**Background**

Warehouse operators move loaded pallets all day between floor places and conveyors. They want a laser guided autonomous forklift: a driverless pallet stacker that finds its own way without marks on the floor. The operator buys the trucks, runs them and pays for their repair by its own fitters.

**Goals**

- Carry 1,000 kg with its centre 500 mm from the fork heels.
- Take 800 x 1,200 mm open-bottomed pallets from the floor at their short end. Each has two openings, 100 mm high and 227 mm wide, with outer edges 600 mm apart.
- Bring the fork tops to at least 1,000 mm. A full laden lift takes 30 s at most.
- Travel laden at 1 m/s on straight aisles, and turn within a radius of 1.5 m.
- Let a person on foot take over and drive the truck.
- Recharge at the site's 48 V docks without help. One person must be able to lift the battery out, so it may weigh 25 kg.

**Constraints**

- Doors and aisles limit the truck to 900 mm wide, 1,850 mm long and 2,250 mm high.
- A mezzanine and a goods lift limit its empty mass to 600 kg.
- Dry indoor concrete floors, with steps of up to 12 mm.
- Driverless truck safety to ISO 3691-4. Forks to ISO 2330, which asks for three times the rated load.
- Wear parts must be replaceable on site with hand tools.
- 200 trucks a year, at a build cost of no more than EUR 14,000 each. Processes and suppliers are open.

## Design

**What the pallet, door and mezzanine leave**

Distances forward and back are from the fork heels.

1. **Two fixed legs run under the forks.** A counterbalanced truck with its front axle under the mast, 150 mm behind the heels, has the load 650 mm ahead of that axle. With 1,012 mm forks in 1,850 mm, at most 688 mm of truck is left behind it. Even with all its mass at the very rear it needs 1,000 x 650 / 688 = 945 kg, against 600 allowed. Legs outside the pallet make 800 + 2 x 90 = 980 mm, against 900. With legs under the forks, the load rollers stand 670 mm forward and the load centre stays 170 mm inside them.

2. **The forks are folded channels that drop over the legs.** A flat solid blade needs 28 mm for the proof load. On a 70 mm roller that makes 98 mm, in a 100 mm opening. A 5 mm S355 channel with two 10 mm ribs comes down to 85 mm instead. Each fork carries 4,905 N at 500 mm, or 2.45 kN m. The heel section (W = 24,200 mm³) sees 101 MPa, and 304 MPa at three times the load, below the 355 MPa yield. The 160 x 40 shank sees 60 MPa, and about 110 beside the notch that passes over the leg.

3. **The legs are solid 90 x 45 S355 bar.** The payload puts 4.1 kN on each leg's rollers, 774 mm ahead of the mast: 4,135 x 774 / 30,375 = 105 MPa, or just under 120 with the truck's own weight. Under the payload alone, a tube with 5 mm walls would see 181 MPa and bend 1.7 times as far.

**Lifting a metre under a low door**

4. **A short ram lifts through one chain at 2:1.** A direct ram with 1,040 mm of stroke would be about 1,240 mm long closed, and would reach 2.3 m above the floor extended, against 2,250 mm allowed. The chosen ram moves 520 mm. Carriage and load need about 12 kN, so the ram gives 24 kN. On a 45 mm bore that is 151 bar, with relief at 170. The 35 mm rod, taken as free at its top over 618 mm, buckles at 100 kN. The leaf chain breaks at 67 kN, 5.6 times its pull. A second chain and sheave would add cost.

5. **The mast is one pair of 100 x 40 channels with 12 mm walls.** The payload acts 616 mm ahead of the chain, and the guide rollers are 316 mm apart: 9,810 x 616 / 316 / 2 = 9.6 kN per roller, taken as 11 with the carriage and some reserve. The rollers' bearings hold 21 kN static.

6. **The forks hang on a 35 mm 42CrMo4 shaft and lean on the lower carriage bar.** Each puts 9.1 kN on the shaft, spread over its 160 mm sleeve. The weakest section, the 30 mm groove that locates the fork, sees about 170 MPa if each half of the shaft is taken as simply supported. A fork comes off when the shaft is drawn.

**One wheel that drives and steers**

7. **A single 230 mm wheel steers ±90°.** Two fixed driven wheels would need swivelling load rollers, and a 70 mm roller under an 85 mm fork leaves no height for a swivel. Rolling resistance of 2% on 1,510 kg is 296 N, or 34 N m at the wheel. The 900 W motor gives 85 N m through 32:1. At 3,000 rpm it would reach 1.13 m/s, and it is held to 1.

8. **Steering has 192:1 from a 400 W motor.** Turning the tyre on the spot takes about 0.7 x 4,100 x 0.075 / 4 = 54 N m, against 150 available. A sealed slewing ring carries the drive unit.

9. **Sprung castors steady the body, and tandem rollers take steps.** Each castor carries about 500 N, which keeps weight on the drive tyre. The rollers stand ±37 mm from a pivot that rocks 11.1°, so they can follow a 14 mm step. Between them the leg's cheeks pass 35 - 21 = 14 mm above the floor; 4 mm deeper, they would touch a 12 mm ridge.

**Seeing, stopping and hand driving**

10. **The navigation lidar stands on a post at 2 m**, above the mast at full lift. A load taller than about 850 mm on fully raised forks hides its view forwards.

11. **Two safety scanners sit in the rear corners, so fast travel is body first.** Forks-first travel creeps at 0.2 m/s, because the small scanner between the legs is not safety-rated. Turns and docking are held to the same speed. A safety relay removes drive torque and drops the brake. Check and burst valves hold the load.

12. **A short tiller steers by wire.** It drives only when tilted to between 45 and 75°, and at 0.2 m/s.

13. **The battery is 48 V, 30 Ah and 20 kg.** It slides out at the rear. The light pack means frequent docking: rolling laden at 1 m/s takes 296 W, so 48 x 30 = 1,440 Wh last under 4.9 h, even before lifts, losses and electronics. How much of an all-day shift goes to charging must be worked out from the site's trips.

**Cables that must move**

- Carriage cables run in an energy chain of 50 mm radius.
- Drive motor cables form a free loop over the steering axis.
- The tiller cable passes through its hollow spindle.
- The lift hose runs from the cylinder's foot through bulkhead and deck to the pump.

**How 200 a year are made**

The cost aim and 200 a year rule out casting patterns and press tools for the structure.

- Body, deck, brackets, fork blades: laser-cut, bent where needed, and mostly welded. S355 goes into most of the load path, and S235 or DC01 nearly everywhere else.
- Legs, uprights, carriage bars: sawn from stock. The channel's inside is the roller track as rolled.
- Deck: the slewing ring's seat and the steering posts' holes are cut in one set-up after pump wall and battery tray are welded on, which holds the gear centres.
- Shafts, sheave, guide rollers, cylinder parts: turned. Ring gear and pinion are also hobbed.
- Carriage and sleeves: shaft holes bored after welding.
- Bought: motors, gearboxes, wheels, bearings, seals, chain, power pack, battery, sensors, controls.

**Order of assembly and service**

1. Weld and mill the deck, then weld and paint the chassis.
2. Fit bogies, castors and scanners, then raise the drive unit into the deck.
3. Seat the cylinder and screw on its stay.
4. Lower the carriage into the open mast tops, screw on its stop dogs, hang the forks, reeve the chain.
5. Fit post, electrical plate and power pack. Wire the open body.
6. Fit skirt, bumper, tiller and top cover. The battery goes in last, before the rear cover.

A bogie drops out once its two pivot screws and bushes are removed; its roller axles are held by set screws and push out. Shims above the castors come out as the drive tyre wears. Two lids and a rear hatch reach fuses and controls.

**Check against the brief**

| Target | Verdict |
|---|---|
| 1,000 kg at 500 mm; ISO 2330 | 1,000 kg met by calculation. Proof load not yet shown: beside the shank's notch it makes 3 x 110 = 330 MPa, against a yield of 345 for 40 mm S355, without the peak in the notch's corners. That peak has to be worked out, and the shank thickened if it yields; proof load to be tested, above all the notched shanks and the welded fork tips. An evenly loaded 1,200 mm pallet has its centre at 600 mm, where it may weigh only 1,000 x 500 / 600 = 830 kg |
| Pallet openings | Met: forks 85 mm high in 100, 580 mm across in 600, each 160 mm wide in 227 |
| Fork tops at 1,000 mm | Met: 1,125 mm |
| Lift in 30 s | Met by calculation: 1,040 / 40 = 26 s |
| 1 m/s laden | Met body first only |
| 1.5 m turning radius | Met: 1,346 mm over the bumper |
| No floor marks | Met by the lidar; to be tested on site |
| Hand driving | Met, at 0.2 m/s |
| Docking at 48 V | Contacts fitted; to be tested |
| Battery 25 kg | Met: 20 kg |
| 900 x 1,850 x 2,250 mm | Met as drawn: 804 x 1,647 x 2,030 mm. Width to be checked with the added scanners: two 80 mm ones that look past both sides of an 800 mm pallet make it at least 800 + 2 x 40 = 880 mm |
| 600 kg | To be weighed: budget 450 kg, the pieces add up to about 510 |
| 12 mm step | Met empty by calculation, if the drive tyre's grip on the edge is 51 / 103 = 0.5 or more: the climb takes 2,600 x 0.051 = 133 N m of the drive's 250. Missed laden from a standstill: the load rollers carry about 9.7 kN, half of it on the leading pair, so a 12 mm edge takes 4.85 x 26 / 23 = 5.5 kN of push, and the drive peaks at 250 / 0.115 = 2.2 kN. Laden at speed, to be tested. Question to the buyer: can edges and ridges on laden routes get 1 in 10 ramps, which take 14.8 / 10 + 0.3 = 1.8 kN? |
| ISO 3691-4 | Missed in detecting people; the rest to be tested. The side walls shade a wedge on each flank, 514 x 50 / 41 = 627 mm wide beside the fork heels, and the front scanner sees little past a load. Safety-rated scanners must cover the fork side and both wedges, also with a load on; their places have to be worked out, and they add cost |
| Site repair | Met for load rollers supplied with their bearings fitted, drive wheel, chain and battery. The mast's guide rollers slide off their stubs by hand, with the carriage out and a circlip off: the seats are 30 - 0.02 = 29.98 mm in a 30 mm bore, where pressed bearings would need a puller. Spare rollers come with their bearings in; lifting the carriage out on site has still to be tried, and so has changing castors, sheave bearings, thrust buttons and cylinder seals |
| EUR 14,000 | Not costed; served by one chain, one drive wheel, welded plate and bought drives. It has to be priced before release, added scanners included |

To the buyer: the model that follows doesn't show the added scanners. They must be in it before release: people may walk where the truck drives forks first. The laden 12 mm step holds up release too, until the question of the ramps is settled.

design.py (build123d, millimetres) builds the pieces and their assembly, and ends with product, the parts list, where each made piece names the folder of its shop programs. Its other words: bodies: what moves as one, the first standing still; joins: how the copies of a body hold; joints: a tree, each at 0 in the pose drawn; stops: copies that meet at the end of a range; loops: pins that close a linkage; couples: gears, screws, belts and cables; followers: pushed along until they touch; rolls: how it runs on the floor; springs: their two ends; cables: drawn only; order: each copy with the way it comes from, and how far; show: about six seconds of the product at work; along: threaded on before the wire is fixed; slings: cloth or cord fast to two bodies; carries: the load of its use; yearly: how many are made in a year; spec: the ratings, loads, sizes and flows of such a product; drives: what moves each axis; tools: tool points with their payload; unit: two parts of one bought reducer or screw; harnesses: wires and cables with their ends, holds and runs, cut to length. Part 1 of 7:

FILE: design.py
"""Laser guided autonomous forklift: a 1,000 kg pallet stacker with one steered drive wheel and a chain lift."""

import math
from functools import cache

from build123d import *

# x runs across the truck, the forks point to -y, and y = 0 is the face of the fork heels.
# A pair of numbers is a span (from, to), or a place. In a lathe profile a point is (radius, z, chamfer); in an outline (u, v, corner radius).

# ---- Standard parts
CLEAR = {3: 3.4, 4: 4.5, 5: 5.5, 6: 6.6, 8: 9, 10: 11, 16: 17}  # clearance holes
PITCH = {3: 0.5, 4: 0.7, 5: 0.8, 6: 1, 8: 1.25, 10: 1.5, 12: 1.75, 16: 2}
HEADS = {  # head diameter, head height, key
    "ISO4762": {3: (5.5, 3, 2.5), 4: (7, 4, 3), 5: (8.5, 5, 4), 6: (10, 6, 5), 8: (13, 8, 6), 10: (16, 10, 8)},
    "ISO7380": {3: (5.7, 1.65, 2), 4: (7.6, 2.2, 2.5), 5: (9.5, 2.75, 3), 6: (10.5, 3.3, 4)},
    "ISO10642": {4: (8.96, 2.48, 2.5), 8: (17.92, 4.96, 5), 10: (22.4, 6.2, 6)},
    "ISO4026": {3: (3, 0, 1.5), 4: (4, 0, 2), 5: (5, 0, 2.5), 6: (6, 0, 3), 8: (8, 0, 4)},
}
B6204, B6005, B4205, B4206, B30206 = (20, 47, 14), (25, 47, 12), (25, 52, 18), (30, 62, 20), (30, 62, 17.25)  # bore, outside, width
CIRCLIP = {25: (23.9, 1.2, 1.3), 30: (28.6, 1.5, 1.6), 35: (33, 1.5, 1.6)}  # DIN 471: groove, ring thickness, groove width
TIGHT, HOUSED = 0.012, 0.025  # interference of a bearing on its shaft (k5) and in its bore (P7), on the diameter
DOWEL_D, DOWEL_L = 12, 20  # ISO 2338
SPACER_D, SPACER_L = 18, 43
SPACER = [(4.5, 0), (SPACER_D / 2, 0), (SPACER_D / 2, SPACER_L, 0.5), (4.5, SPACER_L)]
BOSS_D, PLATE_BOSS, SPRING_BOSS = 20, 14, 22  # weld bosses, tapped M6
LUG_W, LUG_L, LUG_T, LUG_HOLE = 28, 27, 8, 17  # weld lugs that carry covers, tapped M6
CLINCH_HOLE, CLINCH_D, CLINCH_Z = 5.4, 7.9, (-1.4, 2.6)  # press-in nut M4
BUSH_WALL, BUSH_LIP = 1.5, 3  # plastic liners of cable ways
GROMMET_HOLE, GROMMET_BORE, GROMMET_LIP = 34, 28, 40
TIE_MOUNT, TIE_MOUNT_H = 20, 6
SENSOR_D, SENSOR_PITCH, SENSOR_L = 12, 1, 62
GLAND_OUT = 8  # how far a sensor's cable gland stands out
SHOULDER_SCREW = {6: (5, 8, 10, 4.5), 8: (6, 8, 13, 5.5), 12: (10, 16, 18, 9)}  # thread, its length, head diameter, head height
LOCK_NUT = {8: (13, 6.8, 9.2), 10: (16, 8.4, 11.4)}  # ISO 7040: across flats, height of the hexagon, height over the insert
FLANGE_NUT = (15, 10, 21.8, 1.5)  # DIN 6923 M10: across flats, height, flange diameter and thickness

# ---- Legs and load rollers
LEG_X, LEG_W, LEG_H, LEG_R = 210, 90, 45, 3  # solid bar, 116 MPa at the mast under the rated load
LEG_Y, LEG_TOP = (-580, 220), 70
BOGIE_Y, ROLLER_D, ROLLER_W, ROLLER_STEP = -670, 70, 62, 37
CHEEK_T, CHEEK_R, CHEEK_BACK, CHEEK_KNEE, CHEEK_Z = 8, 10, 144, -66, (-8, 37)  # from the bogie's pivot
CHEEK_BELLY = [(90, CHEEK_Z[0]), (28, -21, 60), (-22, -21, 30), (-50, CHEEK_Z[0])]  # clears a 12 mm ridge between the rollers
NOSE_Y = CHEEK_KNEE - (LEG_W / 2 + CHEEK_T - CHEEK_T * math.sqrt(0.5))  # the cheeks close in at 45 degrees
BOGIE_X, BOGIE_T, BOGIE_R, BOGIE_CORNER = 33, 10, 19, 14  # inner face, thickness, half height and corner radius of a bogie plate
BOGIE_STOP, BOGIE_STOP_L = 10, 100  # square bars inside the cheeks; the bogie plates' corners come up against them
BOGIE_STOP_Z, BOGIE_TOE = CHEEK_Z[1] - BOGIE_STOP, (ROLLER_STEP + BOGIE_R - BOGIE_CORNER, BOGIE_R - BOGIE_CORNER)
BOGIE_ROCK = round(math.degrees(math.asin((BOGIE_STOP_Z - BOGIE_CORNER) / math.hypot(*BOGIE_TOE)) - math.atan2(BOGIE_TOE[1], BOGIE_TOE[0])), 1)  # a 14 mm sill
AXLE_L, AXLE_R = 2 * (BOGIE_X + BOGIE_T), B6204[0] / 2 - 0.02  # f7: the axle stands still, and pushes out for a new roller
ROLLER_AXLE = [(0, 0), (AXLE_R, 0, 1), (AXLE_R, AXLE_L, 1), (0, AXLE_L)]
PIVOT_HOLE, PIVOT_D, PIVOT_L, PIVOT_HEAD, PIVOT_HEAD_T = 18, 17.8, 10.3, 27, 4
PIVOT_TOP = PIVOT_L + PIVOT_HEAD_T
PIVOT_BUSH = [(5.5, 0), (PIVOT_D / 2, 0, 0.5), (PIVOT_D / 2, PIVOT_L), (PIVOT_HEAD / 2, PIVOT_L), (PIVOT_HEAD / 2, PIVOT_TOP, 0.8), (11.2, PIVOT_TOP), (5.5, PIVOT_TOP - 5.7)]  # countersunk for ISO 10642 M10

# ---- Mast
MAST_X, MAST_Y, MAST_TOP, FLANGE_W, CHANNEL_T = 246, (104, 204), 1560, 40, 12
TRACK_Y = sum(MAST_Y) / 2
CROWN_D, CROWN_Z = 40, (1493, 1553)  # the top crossmember
END_LUG_T, END_LUG_L = 20, 106
TIE_X, TIE_T, TIE_H, TIE_Z = 226, 12, 100, (280, 760)  # plates between mast and body
STRIP_W, STRIP_Y, STRIP_LEGS, STRIP_Z, STRIP_T = 36, 110, (90, 24), (125, 1402), 2  # cover strip on the right upright
STRIP_SCREW_Y, STRIP_SCREW_Z = 185, (200, 580, 960, 1340)

# ---- Body
BODY_X, BODY_Y, BODY_Z, WALL, WALL_R = 350, (250, 563), (30, 878), 6, 12
INSIDE_X, INSIDE_Y = BODY_X - WALL, BODY_Y[0] + WALL
SHOULDER_Y, SLOPE, COVER_T = 355, 20.5, 2
REAR_TOP = BODY_Z[1] - (BODY_Y[1] - SHOULDER_Y) * math.tan(math.radians(SLOPE))
SKIRT_Y, SKIRT_Z, SKIRT_T = 585, (BODY_Z[0], 295), 6
NOTCH_Y, NOTCH_Z, NOTCH_X = 514, (135, 186), 190  # the corner scanners look out here
LIFTING_HOLES, LIFTING_HOLE_D, DRAIN_HOLE = [(-312, 855), (312, 855)], 12, (-318, 235)
SPARE_HOLES, SPARE_HOLE_D = [(215, 235), (190, 300), (165, 396), (191, 396), (207, 642)], 6  # tapped M6 for cable clips
GROMMETS = {"hose": (178, 162), "carriage": (178, 368), "mast": (290, 715), "limit": (270, 200)}
COVER_SCREW_FLAT, COVER_SCREW_SLOPE = -16, 170  # from the shoulder
REAR_SCREW_Z, SKIRT_SCREW_Z = (540, 782), (95, 262)
CABLE_BAR_W, CABLE_BAR_Y, CABLE_BAR_Z, TIE_SLOT, TIE_STEP = 22, 390, (702, 707), (10, 8), 20  # cables that leave the wiring duct are tied to it
HATCH_X, HATCH_Z, HATCH_LAP = (-318, -30), (328, 750), 16  # a hand reaches over the battery to its plug, and beside it to the 48 V fuses
VENT_X, VENT_Z, VENT_SLOT, VENT_STEP, VENT_ROWS = (50, 150, 250), 620, (86, 6), 18, 7
LID_X, LID_SLOPE, LID_SCREW_STEP = (72, 250), (24, 190), 120  # two service openings in the top cover's slope, over the control units and the board's fuses
BUMPER_X, BUMPER_Y, BUMPER_Z, BUMPER_R = 402, (295, 635), (45, 65), 85
BUMPER_T, BUMPER_BAND = 4, (BODY_Z[0], BUMPER_Z[1])  # the steel band lies behind the rubber, which gives 36 mm before it is solid
BUMPER_SCREW_X, BUMPER_SCREW_Y, BUMPER_SCREW_Z = (-190, 0, 190), (365, 500), 38
BUMPER_LEAD_Y, BUMPER_LEAD_HOLE, BUMPER_WAY = 310, 10, 20  # holes for the lead in the band and in the wall
CHARGE, CHARGE_Z, CHARGE_SCREW_X, CHARGE_HOLE, CHARGE_STUD = (140, 16, 60), 110, 58, 24, (10, 12)  # charging contacts
BED_Y, BED_NOSE, BED_Z = 150, (55, 120), (42, 62)  # the plate that the cylinder stands on
DECK_W, DECK_Z, DECK_REAR, DECK_BORE = 636, (311, 331), 559, 232
LEDGE_W, LEDGE_T, LEDGE_L = 40, 12, 280  # the milled deck is stitch-welded to two ledges and behind the mast ties, far from its seat
SEAT_Z, SEAT_PLAY, SEAT_MOUTH = 315, 0.1, 140  # the recess under the deck that seats and centres the slewing ring; it opens to the rear edge
DECK_WAY_D, DECK_WAYS = 44, [(212, 352), (275, 305), (-275, 300)]  # hose and cable ways
DECK_DOG_HOLES = (280, 270)  # by which it is screwed down for milling
CASTOR_X, CASTOR_Y, CASTOR_D, CASTOR_W, CASTOR_TRAIL, CASTOR_HOLES, CASTOR_PLATE = 255, 405, 100, 40, 30, (80, 60), (100, 85, 5)
CASTOR_RACE, CASTOR_PIN, CASTOR_H = 64, 12, 128
# Each castor hangs on a sprung rocker and carries about 500 N, so the drive tyre keeps 2.6 kN empty and 4.1 kN laden, and 0.7 kN less on a sill
ROCKER_Y, ROCKER_Z, ROCKER_T, ROCKER_HUB, ROCKER_TAIL, ROCKER_HOLE, ROCKER_POCKET = 282, 144, 20, 63, 193, 20, (47, 4)
ROCKER_SIDE = [(ROCKER_HUB / 2, -14, 3), (ROCKER_HUB / 2, 55, 20), (52, 80, 20), (52, 168, 20), (26, ROCKER_TAIL + 30, 20)]  # one half, from the pivot
ROCKER_PIN, ROCKER_PIN_L, ROCKER_BUSH, ROCKER_EAR_T = 12, 80, (14, 15), 8
ROCKER_EAR = [(INSIDE_Y - ROCKER_Y, -32), (43, -32, 12), (43, -6, 12), (10, 15, 20), (INSIDE_Y - ROCKER_Y, 25)]
CASTOR_SPRING_D, CASTOR_SPRING_WIRE, CASTOR_SPRING_COILS, CASTOR_SPRING_FREE = 46, 5, 14, 205
CASTOR_SPRING_Z = (ROCKER_Z + ROCKER_T / 2 - ROCKER_POCKET[1], DECK_Z[0])
# The post in the spring ends the rocker's rise after 17 mm at the wheel, or 27 as it trails: a 14 mm sill and a worn tyre. A second pin under it ends its fall
SPRING_POST_D, SPRING_POST_Z, SPRING_POST_SPIGOT, SPRING_POST_EDGE, DROOP, DROOP_PIN_Y = 25, (185, DECK_Z[0]), (20, 16), 2, 4, 30
SPRING_POST_L = SPRING_POST_Z[1] - SPRING_POST_Z[0]
SPRING_POST = [(0, 0), (SPRING_POST_D / 2, 0, SPRING_POST_EDGE), (SPRING_POST_D / 2, SPRING_POST_L), (SPRING_POST_SPIGOT[0] / 2 - 0.2, SPRING_POST_L),
               (SPRING_POST_SPIGOT[0] / 2 - 0.2, SPRING_POST_L + SPRING_POST_SPIGOT[1], 1), (0, SPRING_POST_L + SPRING_POST_SPIGOT[1])]
POST_HEEL = (ROCKER_TAIL + SPRING_POST_D / 2 - SPRING_POST_EDGE, SPRING_POST_Z[0] - ROCKER_Z)
ROCKER_SWING = (-DROOP, round(math.degrees(math.atan2(POST_HEEL[1], POST_HEEL[0]) - math.asin((CASTOR_SPRING_Z[0] - ROCKER_Z) / math.hypot(*POST_HEEL))), 1))
CASTOR_SHIM = 2  # three level the rocker, and come out one by one as the drive tyre wears; the tyre is changed after 8 mm
SCANNER_W, SCANNER_BASE, SCANNER_HEAD, SCANNER_HOLES = 56, 30, (48, 28), [(-23, -23), (23, 23)]
CORNER_X, CORNER_Y, CORNER_Z, CORNER_T = 300, 555, 235, 6  # a safety scanner hangs from a bracket in each rear corner
CORNER_W, CORNER_BASE, CORNER_HEAD, CORNER_HOLES, CORNER_PLAY = 80, 45, (66, 50), (66, 66), 4  # 80 x 80 x 95; it stands out through the skirt
LOW_Y, LOW_TRAY_W, LOW_TRAY_Y, LOW_TRAY_H, LOW_TRAY_T, LOW_SCREW = 68, 88, (30, 145), 32, 4, (32, 133)  # scanner between the legs
LOW_TRAY_SLOT, LOW_TRAY_SLOT_Z = (20, 9), 18  # an open slot in each end of its lip

# ---- Forks and carriage
FORK_TOP, FORK_LOW, STROKE = 678, 85, 1040
LIFT = (FORK_LOW - FORK_TOP, FORK_LOW + STROKE - FORK_TOP)
FORK_W, FORK_L, FORK_T = 160, 1012, 5
FORK_R = 7.5  # the least bend radius of S355
FORK_HEEL_H, FORK_H, FORK_STEP, FORK_TAPER = 60, 52, 520, 834
FORK_RELIEF = (0.5, 1.5)  # slits part the tip's flanges from the blade's and from the nose for bending; they are welded shut and ground flush
SPLICE_L, SPLICE_Z = 40, (-43, -13)  # a strap inside each flange laps the rear slit and backs its weld; the straps alone bear the rated load on the tip
TIP_W, TIP_H, TIP_T, TIP_BEVEL = 112, 24, 10, 7
RIB_T, RIB_X, RIB_RUN = 10, 62.5, 630  # the ribs end short of the bogie's pivot
SHANK_T, SHANK_NOTCH = 40, (98, 11)  # bears three times the rated load (ISO 2330); the notch passes over the leg
TIP_EYE, TIP_EYE_TILT, TIP_EYE_OUT, TIP_TAB_FOOT, TIP_TAB_RIM = (-850, -39.5), 4.5, 30, 26, 10  # y and z of the tab's hole
TIP_LEAD, TIP_LEAD_HOLE = (71, -47), 6  # its lead runs between the inner rib and the flange
TIP_DAB_Y, TIP_DAB_Z = (-450, -255, -60), -57  # where dabs of sealant bed it in the mouth of that slot
SHAFT_D, SHAFT_Y, SHAFT_Z, SHAFT_HOLE, SHAFT_X = 35, 21, 1053, 35.2, 327
SLEEVE_D, SLEEVE_WALL = 48.3, 7
FORK_GROOVE_D, FORK_GROOVE = 30, (LEG_X - 4.25, LEG_X + 4.25)  # each fork's set screw stands in a groove of the shaft, and keeps it over its leg
BAR_X, BAR_Y, LOWER_BAR_Z, UPPER_BAR_Z = 308, (55, 95), (700, 760), (1030, 1080)
PAD_W, PAD_H = 130, 40
SIDE_T = 12
SIDE_PLATE = [(77, -359, 6), (77, 29, 4), (-29, 29, 28), (-29, -14, 28), (34, -125, 250), (34, -359, 4)]  # from the cross shaft
CENTRE_LUG_T, CENTRE_LUG_R = 15, 32
SHAFT_GROOVE = BAR_X + SIDE_T + 0.5
SHAFT_HALF = [(SHAFT_D / 2, FORK_GROOVE[0]), (FORK_GROOVE_D / 2, FORK_GROOVE[0]), (FORK_GROOVE_D / 2, FORK_GROOVE[1]), (SHAFT_D / 2, FORK_GROOVE[1]),
              (SHAFT_D / 2, SHAFT_GROOVE), (CIRCLIP[35][0] / 2, SHAFT_GROOVE), (CIRCLIP[35][0] / 2, SHAFT_GROOVE + CIRCLIP[35][2]), (SHAFT_D / 2, SHAFT_GROOVE + CIRCLIP[35][2]), (SHAFT_D / 2, SHAFT_X, 1), (0, SHAFT_X)]
CROSS_SHAFT = [(p[0], -p[1], *p[2:]) for p in SHAFT_HALF[::-1]] + SHAFT_HALF
EYE_X, EYE_W, EYE_H, EYE_T, EYE_RIM = 37, 46, 34, 12, 10
GUIDE_X, GUIDE_T, GUIDE_Z = 185, 15, (722, 1038)  # the plates that carry the guide rollers
GUIDE_PLATE = [(0, -36), (95, -36, 30), (95, 35, 20), (42, 90, 30), (42, 200, 30), (95, 255, 20), (95, 352, 30), (0, 352)]
# A dog on each roller plate, screwed on once the carriage is in the mast, meets the top crossmember 5 mm above full lift; the stub's weld is ground flush under it
DOG_T, DOG_H, DOG_Y, DOG_SCREW_Y, DOG_GAP = 12, 25, (110, 220), (122, 179), 5
DOG_Z = CROWN_Z[0] - DOG_GAP - LIFT[1] - DOG_H / 2
GUIDE_D, GUIDE_LIP, GUIDE_W, GUIDE_CORNER = MAST_Y[1] - MAST_Y[0] - 2 * CHANNEL_T - 0.6, 3, 24, 0.6
GUIDE_SEAT_R = (B4206[1] - HOUSED) / 2
GUIDE_ROLLER = [(28, 0), (GUIDE_D / 2, 0, 1.5), (GUIDE_D / 2, GUIDE_W, 1.5), (GUIDE_SEAT_R, GUIDE_W, 0.8), (GUIDE_SEAT_R, GUIDE_LIP, GUIDE_CORNER), (28, GUIDE_LIP)]
STUB_HOLE, STUB_COLLAR, STUB_SEAT, STUB_L, BUTTON_D, BUTTON_L, BUTTON_HEAD = 30, 38, 21, 45, 12, 10, (22, 2.6)
BUTTON_SHIM = 1  # chosen on assembly for 0.4 of side play in the welded mast
STUB_R, STUB_GROOVE = B4206[0] / 2 - 0.01, STUB_SEAT + B4206[2]  # the stub stands still, and its roller slides off by hand
ROLLER_STUB = [(BUTTON_D / 2, 0), (STUB_HOLE / 2 - 0.1, 0, 1), (STUB_HOLE / 2 - 0.1, GUIDE_T), (STUB_COLLAR / 2, GUIDE_T), (STUB_COLLAR / 2, STUB_SEAT), (STUB_R, STUB_SEAT), (STUB_R, STUB_GROOVE),
               (CIRCLIP[30][0] / 2, STUB_GROOVE), (CIRCLIP[30][0] / 2, STUB_GROOVE + CIRCLIP[30][2]), (STUB_R, STUB_GROOVE + CIRCLIP[30][2]), (STUB_R, STUB_L, 0.6), (BUTTON_D / 2, STUB_L)]
THRUST_BUTTON = [(0, -BUTTON_L), (BUTTON_D / 2 + 0.02, -BUTTON_L, 0.6), (BUTTON_D / 2 + 0.02, 0), (BUTTON_HEAD[0] / 2, 0), (BUTTON_HEAD[0] / 2, BUTTON_HEAD[1], 1), (0, BUTTON_HEAD[1])]
CAMERA_Z, CAMERA_FACE, CAMERA_BODY, CAMERA_SCREWS = 955, (103, 55), (112, 40, 88), (66, 76)
CAMERA_LENSES = [(-32, 12, 12), (-8, 12, 12), (7, 4, 4), (22, 9, 30)]  # x, width, height
HOOD_W, HOOD_Y, HOOD_Z, HOOD_T = 156, 4, (869, 1006), 2  # its face lies behind the fork heels
PANEL_W, PANEL_Z, PANEL_T, PANEL_LEDGE, PANEL_NOTCH = 154, (700, 1062), 4, 26, (28, 1016)  # the camera plate
PANEL_SCREW_X, PANEL_SCREW_Z, PANEL_WAY = 58, (735, 1048), (118, 92)
PALLET_STOP, PALLET_STOP_Z = (66, 16, 28), 760
FLAP_X, FLAP_Y, FLAP_Z, FLAP_W, FLAP_T, FLAP_SWING = 101, 15, 790, 46, 2.5, 32  # pushed in, a flap lies behind the fork heels
HUB_D, FLAP_BORE, HUB_L = 12, 6.2, 33
FLAP_TOP, FLAP_CORNER = HUB_D / 2 + FLAP_T, 10
FLAP_PATH = [(33, FLAP_TOP), (-12, FLAP_TOP), (-52, -62), (-55, -132)]
CLEVIS_W, CLEVIS_T, CLEVIS_Z, CLEVIS_EAR, CLEVIS_ROOF = 40, 3, (-70, 42), (-5.5, -9), 15  # the flap's bracket, from the pivot
CLEVIS_BACK, CLEVIS_SCREW_Z, FLAP_SENSOR = BAR_Y[0] - FLAP_Y, (-42, -60), (-8, -22)
FLAP_SPRING_Y, FLAP_SPRING_D, FLAP_SPRING_WIRE, FLAP_SPRING_COILS, FLAP_SPRING_FREE = 24, 10, 0.9, 9, 39
FLAP_SPRING_L = CLEVIS_Z[1] - CLEVIS_T - FLAP_TOP

# ---- Lift: a single-acting cylinder, and one leaf chain over a sheave on its rod
RAM_Y, BORE, BARREL_D, ROD_D = 168, 45, 60, 35
RAM = (LIFT[0] / 2, LIFT[1] / 2)
BASE_H, BASE_PILOT, BASE_SPIGOT, BASE_HOLE, PORT_Z, PORT_FLAT, PORT_LAND, OIL_WAY = 83, 7, 19, 25, 58, 27, 24, 8
OIL_POCKET = (24, 2)  # lets the oil under the piston when it stands on the base
BASE_THREAD_L, PORT_DEPTH, RELIEF = 20, 29, (4, 1.2)  # a thread's relief: width, depth
G14, G14_PITCH, G14_DRILL, G14_DEPTH = 13.157, 1.337, 11.8, 12  # oil port G 1/4
CYLINDER_BASE = [(0, -BASE_SPIGOT), (BASE_HOLE / 2 - 0.15, -BASE_SPIGOT, 1), (BASE_HOLE / 2 - 0.15, 0), (BARREL_D / 2, 0, 0.5), (BARREL_D / 2, BASE_H, 3), (BORE / 2 - 0.15, BASE_H), (BORE / 2 - 0.15, BASE_H + BASE_PILOT, 1), (0, BASE_H + BASE_PILOT)]
BARREL_Z, BARREL_L, GLAND_THREAD, GLAND_PITCH, GLAND_THREAD_L, VENT_D = BED_Z[1] + BASE_H, 619, 50, 1.5, 26, 3
CYLINDER_BARREL = [(BORE / 2, 0), (BARREL_D / 2, 0), (BARREL_D / 2, BARREL_L), (GLAND_THREAD / 2, BARREL_L), (GLAND_THREAD / 2, BARREL_L - GLAND_THREAD_L), (BORE / 2, BARREL_L - GLAND_THREAD_L - 6)]
PISTON_L, PISTON_R, PISTON_THREAD, PISTON_SOCKET = 48, BORE / 2 - 0.15, 20, 24
CUP_Z, CUP_R, CUP_H, BAND_Z, BAND_R = (5, 13.2), 17.5, 8, (22, 37.4), 21  # grooves of the U-cup and the guide ring
PISTON = [(0, 0), (PISTON_R, 0, 1), (PISTON_R, CUP_Z[0]), (CUP_R, CUP_Z[0]), (CUP_R, CUP_Z[1]), (PISTON_R, CUP_Z[1]), (PISTON_R, BAND_Z[0]), (BAND_R, BAND_Z[0]), (BAND_R, BAND_Z[1]), (PISTON_R, BAND_Z[1]), (PISTON_R, PISTON_L, 1), (0, PISTON_L)]
PISTON_Z = BARREL_Z + BASE_PILOT - RAM[0]
GLAND_L, GLAND_HEAD, GLAND_MALE = BARREL_L - BASE_PILOT - PISTON_L - STROKE / 2, 14, 18
GLAND_SEAL_Z, GLAND_SEAL_R, WIPER_D, WIPER_H, GLAND_PIN = (-40, -36.6), 20.5, 45, 7, (5, 4)
GLAND_CORD, VALVE_L, VALVE_SEAL, VALVE_THREAD, FITTING_HEX = 2.5, 24, 2, 10, 19
HOSE_NUT, HOSE_NECK, HOSE_FERRULE, HOSE_BORE, ELBOW_R = 6, (9, 4), (16, 27), 4, 16  # crimped hose ends with G 1/4 swivel nuts
HOSE_TAIL = HOSE_NECK[1] + HOSE_FERRULE[1]
CYLINDER_GLAND = [(ROD_D / 2 + 0.05, -GLAND_L, 1), (BORE / 2 - 0.1, -GLAND_L, 1), (BORE / 2 - 0.1, GLAND_SEAL_Z[0]), (GLAND_SEAL_R, GLAND_SEAL_Z[0]), (GLAND_SEAL_R, GLAND_SEAL_Z[1]), (BORE / 2 - 0.1, GLAND_SEAL_Z[1]),
                  (BORE / 2 - 0.1, -GLAND_MALE), (GLAND_THREAD / 2, -GLAND_MALE, 1), (GLAND_THREAD / 2, -RELIEF[0]), (GLAND_THREAD / 2 - RELIEF[1], -RELIEF[0]), (GLAND_THREAD / 2 - RELIEF[1], 0), (BARREL_D / 2, 0), (BARREL_D / 2, GLAND_HEAD, 1),
                  (WIPER_D / 2, GLAND_HEAD, 0.5), (WIPER_D / 2, GLAND_HEAD - WIPER_H), (ROD_D / 2 + 0.05, GLAND_HEAD - WIPER_H)]
HEAD_Z, HEAD_D, HEAD_BLOCK_T, HEAD_CHEEK_T, HEAD_HOLE = (1085, 1263), 60, 25, 10, 25  # the crosshead
ROD_L, ROD_STUD, ROD_SPIGOT = HEAD_Z[0] - PISTON_Z - PISTON_L, 21, 23
PISTON_ROD = [(0, -ROD_STUD), (PISTON_THREAD / 2, -ROD_STUD, 1.2), (PISTON_THREAD / 2, -RELIEF[0]), (PISTON_THREAD / 2 - RELIEF[1], -RELIEF[0]), (PISTON_THREAD / 2 - RELIEF[1], 0), (ROD_D / 2, 0, 0.5), (ROD_D / 2, ROD_L, 1),
              (HEAD_HOLE / 2 - 0.05, ROD_L), (HEAD_HOLE / 2 - 0.05, ROD_L + ROD_SPIGOT, 1), (0, ROD_L + ROD_SPIGOT)]
SHEAVE_Z, SHEAVE_D, SHEAVE_W, GUARD_Z = 1172, 110, 39, 1244
CHAIN_R, CHAIN_PITCH, CHAIN_W, CHAIN_H = 52, 12.7, 28, 12  # leaf chain BL466 (ISO 4347 LH0866), 119 pitches
TREAD_R, TREAD_W, SHEAVE_SEAT_R, SHEAVE_RIB = CHAIN_R - CHAIN_H / 2, CHAIN_W + 3, (B4205[1] - HOUSED) / 2, SHEAVE_W / 2 - B4205[2]
SHEAVE_HALF = [(TREAD_R, TREAD_W / 2), (SHEAVE_D / 2, TREAD_W / 2), (SHEAVE_D / 2, SHEAVE_W / 2, 1), (SHEAVE_SEAT_R, SHEAVE_W / 2, 0.8), (SHEAVE_SEAT_R, SHEAVE_RIB), (SHEAVE_SEAT_R - 3, SHEAVE_RIB)]
SHEAVE_SHIM = 1.5  # leaves 1 mm of play between the welded cheeks
SHEAVE = [(p[0], -p[1], *p[2:]) for p in SHEAVE_HALF[::-1]] + SHEAVE_HALF
PIN_R, PIN_GRIP, PIN_HEAD = B4205[0] / 2 - 0.02, SPACER_L + 2 * HEAD_CHEEK_T + 0.5, (32, 3)
SHEAVE_PIN = [(0, -PIN_HEAD[1]), (PIN_HEAD[0] / 2, -PIN_HEAD[1], 0.8), (PIN_HEAD[0] / 2, 0), (PIN_R, 0), (PIN_R, PIN_GRIP), (CIRCLIP[25][0] / 2, PIN_GRIP), (CIRCLIP[25][0] / 2, PIN_GRIP + CIRCLIP[25][2]),
              (PIN_R, PIN_GRIP + CIRCLIP[25][2]), (PIN_R, PIN_GRIP + 4.5, 1), (0, PIN_GRIP + 4.5)]
ANCHOR_W, ANCHOR_T, ANCHOR_REACH, FIXED_ANCHOR_Z, MOVING_ANCHOR_Z = 50, 25, 19, 160, 758  # top faces of the anchor blocks
ANCHOR_BOLT, ANCHOR_HEAD, FIXED_LINKS, MOVING_LINKS = (-60, 19), 26, 52, 10  # the links that never reach the sheave
THIN_NUT_H, ANCHOR_NUT_H, SPLIT_PIN_Z = 8, 14.8, -54  # under each block a thin and a full nut are jammed together, above a split pin
SPLIT_PIN_HOLE = 4  # split pin ISO 1234 4 x 25
SPLIT_PIN_OPENED_D = 3.6  # diameter over both legs
SPLIT_PIN_OPENED_L = 25  # length from the eye's foot to the end of the short leg
SPLIT_PIN_OPENED_C = 7.1  # width of the eye
SPLIT_PIN_OPENED_B = 8  # height of the eye
SPLIT_PIN_OPENED_A = 4  # the long leg beyond the short one
SPLIT_PIN_OPENED_PIN = 16  # diameter of the pin or bolt that it goes through
SPLIT_PIN_OPENED_OPEN = 60  # angle by which each leg is bent
BULKHEAD_RIB_T, BULKHEAD_RIB_Z = 15, (42, 232)  # inside the bulkhead; it leads the chain's pull down to the cylinder bed
STAY_W, STAY_T, STAY_FRONT, STAY_Z, STAY_SLOT, STAY_SCREW_X = 96, 8, -18, 690, (38, 28), 34  # the cylinder's locating plate, screwed on after it
TRACK_X, TRACK_W, TRACK_H, TRACK_R, TRACK_PITCH, TRACK_WALL = 114, 24, 16, 50, 20, 2.5  # the energy chain
TRACK_CREST, TRACK_FIXED_Z, TRACK_MOVING_Z, TRACK_FOOT, TRACK_SCREWS, TRACK_BLOCK = 1010, 292, 760, 4, (10, 26), (25, 36)
TRACK_FRONT = BAR_Y[1] + TRACK_FOOT + TRACK_H / 2
TRACK_REAR = TRACK_FRONT + 2 * TRACK_R
DRAW_X, DRAW_Y, DRAW_Z, DRAW_BODY, DRAW_SCREW_X, DRAW_HOLE = -157, 192, 356, (50, 70, 60), 33, 16  # draw-wire encoder
DRAW_ARM_Z, DRAW_ARM_Y, DRAW_ARM_T, DRAW_ARM_L = 1002, (-26, 8), 6, 38
LIMIT_X, LIMIT_Y, LIMIT_BODY, LIMIT_LEVER, LIMIT_ROLLER, LIMIT_PRESS = 280, 122, (30, 24, 72), 34, 14, 2
LIMIT_Z = (LOWER_BAR_Z[0] + LIFT[0] - LIMIT_ROLLER / 2 + LIMIT_PRESS, UPPER_BAR_Z[1] + LIFT[1] + LIMIT_ROLLER / 2 - LIMIT_PRESS)
LIMIT_HOLES, LIMIT_SPARE, LIMIT_PLATE_T = [(-23, -62), (-7, -62)], [(9, -28), (9, -66)], 4
LIMIT_GLAND, LIMIT_SET, LIMIT_SWING = 18, 25, 60  # the levers are set toward the carriage, and switch after 15 degrees, 8 mm before its stop
LIMIT_PLATE = [(MAST_X - LIMIT_X, -77), (17, -77, 3), (17, -17, 3), (-1, -17), (-1, 5, 3), (MAST_X - LIMIT_X, 5)]

# ---- Drive and steering
DRIVE_Y, WHEEL_D, WHEEL_W, TYRE_T, WHEEL_WEB, WHEEL_CIRCLE, WHEEL_SPIGOT = 412, 230, 75, 20, (-30, -18), 76, 50
SLEW, SLEW_SPLIT, SLEW_INNER_CIRCLE, SLEW_OUTER_CIRCLE = (160, 295, 35), 227, 184, 270
SLEW_Z = SEAT_Z - SLEW[2]
LAYSHAFT_X, HELICAL_RATIO, BEVEL_RATIO, WHEEL_BEARING_X = 70, 6.4, 5, (6, 96)
CASE_FLANGE, CASE_LOBE, CASE_FLOOR, CASE_LEG_X, CASE_LEG_W, CASE_SNOUT, SEAL_X, HELICAL_Z, CROWN_WHEEL = 210, 136, 121, (44, 119), 124, 84, -2, (130, 141), (38, 52)
MOTOR_D, MOTOR_L, MOTOR_FLANGE, MOTOR_CIRCLE, MOTOR_SHAFT, MOTOR_ROTOR = 126, 160, (150, 10), 138, 14, (72, 40, 120)
MOTOR_NOSE, STATOR_D, CASE_THREAD, CASE_SPIGOT = 18, 112, 21, 5  # the case's spigot centres it in the slewing ring, and the motor on it
BRAKE_D, BRAKE_L, BRAKE_CIRCLE, ENCODER_D, ENCODER_L, ENCODER_CIRCLE = 103, 43, 90, 44, 24, 56
MOTOR_TOP, ENCODER_SET_Z, ENCODER_HUB_R, SUN_SET_Z, SUN_HUB_R = SLEW_Z + MOTOR_L, 7, 11, 86, 12
LOOP_PAD, LOOP_W, LOOP_T, LOOP_Z, LOOP_SCREW_Z, LOOP_TIE_Z = 66, 20, 3, (365, 555), (378, 400), 545  # the strip that holds the motor's cable loop
MODULE, RING_TEETH, PINION_TEETH, BACKLASH, STEER_RATIO, STEER, PINION_ANGLE = 2.5, 96, 20, 0.12, 40, 90, 30
CENTRES = MODULE * (RING_TEETH + PINION_TEETH) / 2
RING_HUB, RING_FACE, RING_PILOT = 208, (28, 50), 4
RING_TIP, PINION_TIP = MODULE * (RING_TEETH / 2 + 1), MODULE * (PINION_TEETH / 2 + 1)
RING_GEAR = [(75, -RING_PILOT), (SLEW[0] / 2 - 0.05, -RING_PILOT, 0.8), (SLEW[0] / 2 - 0.05, 0), (RING_HUB / 2, 0), (RING_HUB / 2, RING_FACE[0]), (RING_TIP, RING_FACE[0]), (RING_TIP, RING_FACE[1]), (75, RING_FACE[1], 0.8)]
RING_TOP = SEAT_Z + RING_FACE[1]
PINION_BORE, PINION_W, PINION_Z, KEY, KEY_TOP = 20, 26, 342, (6, 20), 12.8  # keyway DIN 6885
PINION = [(PINION_BORE / 2, 0), (PINION_TIP, 0), (PINION_TIP, PINION_W), (PINION_BORE / 2, PINION_W, 0.5)]
BRIDGE_Z, BRIDGE_T, BRIDGE_POSTS = DECK_Z[1] + SPACER_L, 10, [(18, -52), (18, 52), (55, 0)]  # from the pinion, away from the steering axis
BRIDGE = [(-40, -34, 8), (8, -68, 14), (32, -64, 14), (72, 0, 24), (32, 64, 14), (8, 68, 14), (-40, 34, 8)]
FITTED_D, FITTED_R, BRIDGE_POST_R, FITTED_STUD = 12, 5.985, 11, 13  # the posts' shanks (f7) stand in reamed holes of deck and bridge, and hold the gears' centres
FITTED_Z = (DECK_Z[0] - DECK_Z[1], SPACER_L + BRIDGE_T)  # the faces under the nuts
FITTED_END = [(FITTED_R, -2, 0.5), (4, -2), (4, 1), (5, 1), (5, FITTED_STUD, 1), (0, FITTED_STUD)]  # from such a face: shank, relief and M10 thread
BRIDGE_POST = ([(p[0], FITTED_Z[0] - p[1], *p[2:]) for p in FITTED_END[::-1]] + [(FITTED_R, 0), (BRIDGE_POST_R, 0), (BRIDGE_POST_R, SPACER_L), (FITTED_R, SPACER_L)]
               + [(p[0], FITTED_Z[1] + p[1], *p[2:]) for p in FITTED_END])
PLANET_D, PLANET_L, PLANET_SPIGOT, PLANET_SEAT, PLANET_CIRCLE = 80, 95, 60, 60.03, 70
SERVO_W, SERVO_L, SERVO_CIRCLE, SERVO_ROTOR = 60, 120, 70, (32, 20, 85)
STOP_LUG, STOP_LUG_T = [(146, 8, 3), (128, 8, 4), (85, 58, 8), (68, 58, 8)], 6  # one half, from the steering axis; two of the ring gear's screws hold it
STOP_R, STOP_ANGLE, BUFFER_D, BUFFER_L = 138, 105, 24, 14
PROBE_REACH, PROBE_W, PROBE_T, PROBE_TURN = 24, 24, 4, 94  # the end switches trip at 91 degrees, the buffers stand at 97
PACK_X, PACK_Y, PACK_Z, PACK_TANK, PACK_BLOCK, PACK_MOTOR = 256, 466, 545, (116, 205), (110, 55), (88, 140)  # the power pack; z: underside of its manifold
PACK_WALL_X, PACK_WALL_Y, PACK_WALL_T, PACK_WALL_TOP, PACK_SCREWS, PACK_PORT, PACK_NECK = 182, 403, 10, 645, [(-58, 80), (58, 80)], (-35, 25), (98, 10)
BATTERY_X, BATTERY_Y, BATTERY_H, TRAY_T, TRAY_H = (-312, -152), (341, 539), 320, 3, 24
BATTERY_WELL, BATTERY_GRIP, BATTERY_GRIP_Z, BATTERY_DATA = 24, (100, 30, 26), (65, 250), (-180, 500)  # it is pulled out by the lower grip, and carried by the upper one
RAIL_SCREW_Y, RAIL_Z, RAIL_Y, RAIL_W, RAIL_H = (323, 411), 512, (305, 500), 40, 20
LATCH_W, LATCH_LEGS, LATCH_SCREW = 100, (20, 34), (35, 12)

# ---- Post, lidar and display
POST_Y, POST_W, POST_WALL, POST_R, POST_TOP, POST_SLOT, POST_SLOT_Z = 338, 100, 3, 6, 1890, (56, 22), 1858
FOOT_W, FOOT_REAR, FOOT_T, FOOT_SCREW_X, FOOT_WAY = 120, 400, 8, (-40, 0, 40), 60
POST_Z = CROWN_Z[1] + FOOT_T
PLATFORM_W, PLATFORM_Y, PLATFORM_T, PLATFORM_EAR_Y, PLATFORM_EAR_H = 152, (-66, 74), 3, (20, 74), 48
LAMP_Y, LAMP_Z, LAMP_SCREW, LAMP_HOLE = (54, 76), (-42, -6), [(64, -20), (64, -35)], 14
MOUNT_W, MOUNT_Z, MOUNT_T, LEVEL_EAR, LEVEL_SCREW_Y, LEVEL_SCREW_Z = 112, (1897, 1927), 2.5, (104, 20, 3), 42, 1905
EAR_GAP, EAR_WASHER = 0.75, (4.3, 9, 0.5)  # mount and lamp slide in with this play a side, and a wave washer on each screw takes it up
LAMP_W = PLATFORM_W - 2 * (PLATFORM_T + EAR_GAP)
LIDAR_D, LIDAR_BODY, LIDAR_CAP, LIDAR_SCREWS, LIDAR_SOCKET_X, LIDAR_SOCKET = 92, 52, 51, (50, 50), (-24, 0, 24), (-68, 20)
DISPLAY_X, DISPLAY_Y, DISPLAY_Z, DISPLAY, DISPLAY_T, VESA = 154, 235, 1343, (290, 55, 207), 2, 75  # VESA 75
DISPLAY_SOCKETS, DISPLAY_SOCKET_HOLE, AERIAL_X, AERIAL_D, AERIAL_L = [(108, -20), (128, -50)], 18, 114, 6, 90
SCREEN = (217, 136)  # 10.1 inch
ARM_PLATE_X, ARM_PLATE_Z, ARM_PLATE_T, ARM_HOLES, ARM_HOLE_D = 182, (1255, 1435), 6, [(166, 1311), (215, 1311)], 22
STANDOFF_W, STANDOFF_Z = DISPLAY_Y - ARM_PLATE_T - MAST_Y[1], (1330, 1430)
MUSHROOM_X, MUSHROOM_Y, MUSHROOM_BODY, MUSHROOM_STEM, MUSHROOM_SCREW_X, MUSHROOM_TRAVEL = -291, 300, (76, 48, 80), 22, 28, 8
KNOB, KNOB_Z, BUTTON_DEPTH, MUSHROOM_STUDS = (35, 57, 43), 19, 40, [(-11, -62), (11, -62)]
BUTTON_X, BUTTON_SLOPE, BUTTON_HOLE = (-292, 292), 110, 22.3  # key switch and reset button, 22 mm panel holes

# ---- Tiller
TILLER_Y, TILLER_Z, TILLER_SWING, TILLER_TURN = 445, 780, 80, 90
BEAM_W, BEAM_T, BEAM_HOLE, BEAM_SCREW_Y = 92, 10, 40, 24
HOUSING_D, HOUSING_L, HOUSING_FLANGE, HOUSING_CIRCLE = 66, 94, (98, 8), 83
# The lower bearing is tight in the housing and slides on the spindle; the upper one is tight on the spindle and slides into the housing
HOUSING_SEAT_R, HOUSING_SLIP_R, HOUSING_WAIST_R, UPPER_BEARING_Z = (B6005[1] - HOUSED) / 2, B6005[1] / 2 + 0.005, 20.5, 56
# A wave washer presses a friction ring against the spindle's flange with 120 N: the swivel drags with 1 N m
WAVE_WASHER, WAVE_HIGH, FRICTION_RING, FRICTION_BORE = (52.3, 61.6, 0.7), 2.8, (49, 61.8, 4), 62
SPINDLE_BORE, SPINDLE_TAIL, SPINDLE_COLLAR, SPINDLE_FLANGE = 14, -38, (31, HOUSING_L + 1), (62, 8)
WAVE_Z = SPINDLE_COLLAR[1] - FRICTION_RING[2] - WAVE_HIGH
TILLER_HOUSING = [(HOUSING_SEAT_R, 0, 0.5), (HOUSING_FLANGE[0] / 2, 0, 0.5), (HOUSING_FLANGE[0] / 2, HOUSING_FLANGE[1], 0.5), (HOUSING_D / 2, HOUSING_FLANGE[1]), (HOUSING_D / 2, HOUSING_L, 0.5),
                  (FRICTION_BORE / 2, HOUSING_L, 0.5), (FRICTION_BORE / 2, WAVE_Z), (HOUSING_SLIP_R, WAVE_Z, 0.5), (HOUSING_SLIP_R, UPPER_BEARING_Z), (HOUSING_WAIST_R, UPPER_BEARING_Z), (HOUSING_WAIST_R, B6005[2]), (HOUSING_SEAT_R, B6005[2])]
YOKE_SCREWS = [(0, 21), (-11, -18), (11, -18)]
SPINDLE_R, TAIL_R, SPINDLE_TOP = (B6005[0] + TIGHT) / 2, B6005[0] / 2 - 0.01, SPINDLE_COLLAR[1] + SPINDLE_FLANGE[1]
TILLER_SPINDLE = [(SPINDLE_BORE / 2, SPINDLE_TAIL), (TAIL_R, SPINDLE_TAIL, 1), (TAIL_R, -CIRCLIP[25][2]), (CIRCLIP[25][0] / 2, -CIRCLIP[25][2]), (CIRCLIP[25][0] / 2, 0), (TAIL_R, 0), (TAIL_R, UPPER_BEARING_Z - 2),
                  (SPINDLE_R, UPPER_BEARING_Z), (SPINDLE_R, UPPER_BEARING_Z + B6005[2]), (SPINDLE_COLLAR[0] / 2, UPPER_BEARING_Z + B6005[2]), (SPINDLE_COLLAR[0] / 2, SPINDLE_COLLAR[1]),
                  (SPINDLE_FLANGE[0] / 2, SPINDLE_COLLAR[1]), (SPINDLE_FLANGE[0] / 2, SPINDLE_TOP, 0.5), (SPINDLE_BORE / 2, SPINDLE_TOP)]
ANGLE_SENSOR, ANGLE_SENSOR_CIRCLE, ANGLE_HUB, HUB_SET_Z = (72, 18), 60, (36, 27), 5
YOKE_Z, YOKE_T, YOKE_X, YOKE_Y, YOKE_WAY, EAR_X = TILLER_Z + SPINDLE_TOP, 8, 51, (-32, 54), 18, 36.5
HINGE_H = 45
HINGE_Z = YOKE_Z + YOKE_T + HINGE_H
YOKE_EAR = [(-24, -HINGE_H), (38, -HINGE_H), (38, -20, 12), (16, 22, 22), (-24, 22, 22)]
# A switch in the arm looks at a cam on the yoke. It drives only over the cam, from about 45 to 75 degrees, where the belly button stands out past the bumper; else the truck brakes
TILT_X, TILT_CAM_R, TILT_CAM_ANGLES, TILT_CAM_STEM, TILT_GAP = -13, 29, (50, 70), (-6, 18), 2
SWIVEL_PIN_R, SWIVEL_PIN_Z, YOKE_STOP, YOKE_STOP_R, PIN_WAY = 24, 77, (16, 12, 30), 35, (104, 24, 16)  # the top cover lifts off over the pins
SWIVEL_STOP = TILLER_TURN + math.degrees(math.atan2(YOKE_STOP[0] / 2, YOKE_STOP_R) + math.asin(DOWEL_D / 2 / math.hypot(YOKE_STOP[0] / 2, YOKE_STOP_R)))
ARM_W, ARM_D, ARM_WALL, ARM_R, ARM_Z, KNUCKLE_T, KNUCKLE_TOP, KNUCKLE_FOOT = 50, 30, 3, 5, (42, 194), 10, 85, (15, 25)  # from the hinge
HEAD_SCREW_Z, GRIP_Z, GRIP_D, GRIP_X = (168, 184), 24, 21, 194
TILLER_HEAD, HEAD_SPIGOT = (64, 50, 47), 36  # half width, depth, height
BELLY_W, BELLY_CREST, BELLY_CREST_D, BELLY_CREST_W = 56, (27, 41), 34, 26  # the button wraps over the head's end
HORN_Y, HORN_D, HORN_H = -8, 20, 2
GAS_X, GAS_FOOT, GAS_TOP, GAS_BODY, GAS_ROD = 52.5, (22, -33), 133, (15, 100), 6
GAS_STROKE = 55

# ---- Electrical plate
PLATE_X, PLATE_Z, PLATE_T = (-300, 258), (520, 870), 5
PLATE_Y = INSIDE_Y + PLATE_BOSS + PLATE_T  # the face that the parts sit on
PLATE_SCREWS = [(-270, 535), (172, 535), (-270, 762), (-10, 762), (230, 672)]
DUCT_X, DUCT_Z, DUCT_W, DUCT_D, DUCT_STEP, DUCT_SLOT, DUCT_SCREW_X = (-290, 250), 715, 50, 60, 20, 13, (-250, -20, 210)
DIN_X, DIN_Z, DIN_SCREW_X = (-245, 40), 822, (-220, 20)  # top-hat rail 35 x 7.5, EN 60715
LOWER_ROW, UPPER_ROW, MODULE_H, EAR = 650, 782, 80, 7  # the faces that carry the sockets; screws stand EAR beyond a unit
LOWER_UNITS = {  # x, width, height, depth
    "Precharge module": (-270, 48, 60, 50), "Main contactor": (-210, 50, 85, 58), "Fuse block": (-130, 40, 80, 55), "Distribution block": (-80, 58, 100, 55),
    "Traction drive": (10, 110, 110, 55), "Steering drive": (130, 90, 90, 55), "Speaker": (220, 60, 60, 40)}
UPPER_UNITS = {  # x, width, depth
    "Converter": (-220, 39, 95), "Safety relay": (-160, 78, 95), "PLC": (-100, 39, 80), "Ethernet switch": (-50, 58, 88), "Computer": (10, 58, 100)}

SOCKETS = {  # kind, x, height above the plate
    "Precharge module": {"in": ("ferrule", -260, 18), "out": ("ferrule", -280, 18), "coil": ("Mini-Fit 2", -280, 38)},
    "Fuse block": {"battery": ("ferrule", -140, 42), "charge": ("ferrule", -120, 42), "main": ("ferrule", -140, 20), "logic": ("ferrule", -120, 20)},
    "Main contactor": {"in": ("ferrule", -220, 44), "tap": ("ferrule", -220, 18), "out": ("ferrule", -200, 44), "coil": ("Mini-Fit 2x2", -200, 18)},  # in and tap are one terminal's two clamps
    "Distribution block": {"plus": ("ferrule", -100, 14), "minus": ("ferrule", -100, 38), "charge": ("ferrule", -100, 26), "logic": ("ferrule", -80, 38), "precharge": ("ferrule", -80, 14),
                           "traction": ("ferrule", -80, 26), "steering": ("ferrule", -60, 16), "pump": ("ferrule", -60, 32)},
    "Traction drive": {"supply": ("ferrule", -20, 30), "motor": ("ferrule", 0, 30), "brake": ("Mini-Fit 2", 20, 20), "safe": ("Micro-Fit 2x3", 20, 42),
                       "encoder": ("Micro-Fit 2x3", 40, 20), "bus": ("Micro-Fit 2x2", 40, 42)},
    "Steering drive": {"supply": ("ferrule", 100, 30), "motor": ("pluggable 5.08 3", 120, 30), "encoder": ("Micro-Fit 2x3", 140, 20), "bus": ("Micro-Fit 2x2", 140, 42),
                       "left": ("JST XH 3", 160, 20), "right": ("JST XH 3", 160, 42), "safe": ("Micro-Fit 3", 100, 46), "angle": ("Micro-Fit 2x2", 100, 14)},
    "Speaker": {"in": ("JST XH 2", 220, 20)},
    "Converter": {"in": ("pluggable 5.08 2", -220, 15), "out": ("pluggable 3.81 6", -220, 36), "key": ("JST XH 2", -220, 55)},
    "Safety relay": {"supply": ("Micro-Fit 2x6", -180, 16), "stop": ("Micro-Fit 2x2", -180, 33), "contactor": ("Mini-Fit 2x3", -180, 50), "mode": ("JST XH 3", -180, 78),
                     "left": ("Micro-Fit 2x6", -160, 33), "right": ("Micro-Fit 2x6", -160, 50), "front": ("Micro-Fit 2x4", -160, 16), "angle": ("Micro-Fit 2x2", -160, 72),
                     "bumper": ("Micro-Fit 2", -140, 33), "drives": ("Micro-Fit 2x5", -140, 16), "reset": ("JST XH 2", -140, 50), "lan": ("RJ45", -140, 74)},
    "PLC": {"outputs": ("Micro-Fit 2x5", -100, 20), "inputs": ("Micro-Fit 2x4", -100, 44)},
    "Ethernet switch": {"supply": ("pluggable 3.81 2", -60, 14), "computer": ("RJ45", -60, 32), "camera": ("RJ45", -60, 50), "lidar": ("RJ45", -40, 22), "display": ("RJ45", -40, 44),
                        "safety": ("RJ45", -60, 74)},
    "Computer": {"supply": ("pluggable 3.81 2", 0, 18), "bus": ("pluggable 3.81 3", 0, 44), "lan": ("RJ45", 20, 32)}}
CHARGE_RELAY = (-200, 375)  # a second contactor hangs under the deck, its sockets toward the middle
BOARD_X, BOARD_Z, BOARD, BOARD_T, BOARD_LIFT = 150, 815, (208, 100), 1.6, 10
BOARD_ROW = 28  # from the board's middle to a row of plugs
BOARD_HOLES = [(x, y) for x in (-99, 0, 99) for y in (-45, 45)]
BUS = ["+24V_BUS", "GND", "CANH", "CANL"]
BOARD_PLUGS = {  # x in the truck, row (-1 is the lower one), nets
    "J1": (60, -1, ["+24V_IN", "GND"]),
    "J2": (80, -1, ["+24V_BUS", "GND", "CANH", "CANL", "Q_PUMP", "Q_VALVE", "Q_LAMP", "Q_HORN", "Q_CHARGE", "Q_DOCK"]),
    "J3": (100, -1, ["UPPER", "LOWER", "PALLET_L", "PALLET_R", "TIP_L", "TIP_R", "SAFE", "MANUAL"]),
    "J4": (120, -1, ["+24V_LIFT", "PUMP", "+24V_LIFT", "VALVE"]),
    "J5": (140, -1, ["+24V_COIL", "HORN"]),
    "J6": (160, -1, ["+24V_SENS", "GND", "+24V_COIL", "+24V_LIFT", "+24V_BUS", "SAFE", "MANUAL", "Q_DOCK", "TILLER", "BELLY", "TIP_L", "TIP_R"]),
    "J7": (180, -1, ["+24V_SENS", "GND", "PALLET_L", "+24V_SENS", "GND", "PALLET_R", "+24V_SENS", "GND", "TIP_L", "+24V_SENS", "GND", "TIP_R"]),
    "J8": (200, -1, ["+24V_SENS", "LOWER"]),
    "J9": (220, -1, ["+24V_SENS", "GND", "+24V_SENS", "GND", "+24V_COIL", "LAMP", "+24V_SENS", "UPPER"]),
    "J10": (100, 1, ["GND", "CANH", "CANL"]),
    "J11": (120, 1, BUS),
    "J12": (140, 1, BUS + ["BELLY", "+24V_SENS", "GND", "TILLER"]),
    **{f"J{13 + k}": (160 + 20 * k, 1, BUS) for k in range(4)},
    "J17": (240, -1, ["+24V_COIL", "CHARGE"])}

X, Y, Z = Vector(1, 0, 0), Vector(0, 1, 0), Vector(0, 0, 1)
CUT, KEEP, SIDES = Mode.SUBTRACT, Mode.INTERSECT, (-1, 1)


# ---- Features; each works on the part that is being built
def span(width, middle=0):
    return middle - width / 2, middle + width / 2


def size(pair):
    return pair[1] - pair[0]


def polar(radius, angle):
    return radius * math.cos(math.radians(angle)), radius * math.sin(math.radians(angle))


def circle_of(diameter, count, first=0):
    return [polar(diameter / 2, first + k * 360 / count) for k in range(count)]


def corners(width, height):
    return [(a * width / 2, b * height / 2) for a in SIDES for b in SIDES]


def oblong(us, vs, radius=0):
    return [(us[0], vs[0], radius), (us[1], vs[0], radius), (us[1], vs[1], radius), (us[0], vs[1], radius)]


def outline(points):
    """A sketch through points (u, v) or (u, v, corner radius)."""
    with BuildSketch() as sketch:
        Polygon(*[p[:2] for p in points], align=None)
        for u, v, radius in (p for p in points if len(p) == 3 and p[2]):
            fillet(sketch.vertices().sort_by_distance((u, v, 0))[0], radius)
    return sketch.sketch


def push(sketch, along, ends, mode=Mode.ADD):
    """Extrudes a sketch between two ends along "x" (it lies in y, z), "y" (x, z), "z" (x, y) or a plane's normal."""
    plane = {"x": Plane.YZ, "y": Plane.XZ, "z": Plane.XY}[along] if isinstance(along, str) else along
    way = Y if isinstance(along, str) and along == "y" else plane.z_dir
    extrude(Pos(way * ends[0]) * (plane * sketch), amount=size(ends), dir=way, mode=mode)


def slab(points, along, ends, mode=Mode.ADD):
    push(outline(points), along, ends, mode)


def block(xs, ys, zs, mode=Mode.ADD, radius=0):
    slab(oblong(xs, ys, radius), "z", zs, mode)


def rounds(diameter, centres, along, ends, mode=Mode.ADD):
    with BuildSketch() as sketch:
        with Locations(*centres):
            Circle(diameter / 2)
    push(sketch.sketch, along, ends, mode)


def disc(diameter, ends, along="z", mode=Mode.ADD):
    rounds(diameter, [(0, 0)], along, ends, mode)


def holes(diameter, centres, along, ends):
    rounds(diameter, centres, along, ends, CUT)


def slots(length, width, centres, along, ends, angle=0, mode=CUT):
    with BuildSketch() as sketch:
        with Locations(*centres):
            SlotOverall(length, width, rotation=angle)
    push(sketch.sketch, along, ends, mode)


def chamfered(profile):
    """A lathe profile with its chamfers drawn out as points."""
    points = []
    for k, point in enumerate(profile):
        if len(point) == 2:
            points.append(point)
            continue
        for other in (profile[k - 1], profile[(k + 1) % len(profile)]):
            share = point[2] / math.dist(point[:2], other[:2])
            points.append((point[0] + (other[0] - point[0]) * share, point[1] + (other[1] - point[1]) * share))
    return points


def turned(profile, place=Location(), mode=Mode.ADD):
    revolve(place * (Plane.XZ * outline(chamfered(profile))), axis=Axis.Z.located(place), mode=mode)


def facing(at, way):
    """A place whose z points the given way."""
    return Plane(origin=at, z_dir=way).location


def drilled(diameter, depth, at, way):
    """A blind hole that ends in the drill's point."""
    turned([(0, 0), (diameter / 2, 0), (diameter / 2, depth), (0, depth + 0.3 * diameter)], facing(at, way), CUT)
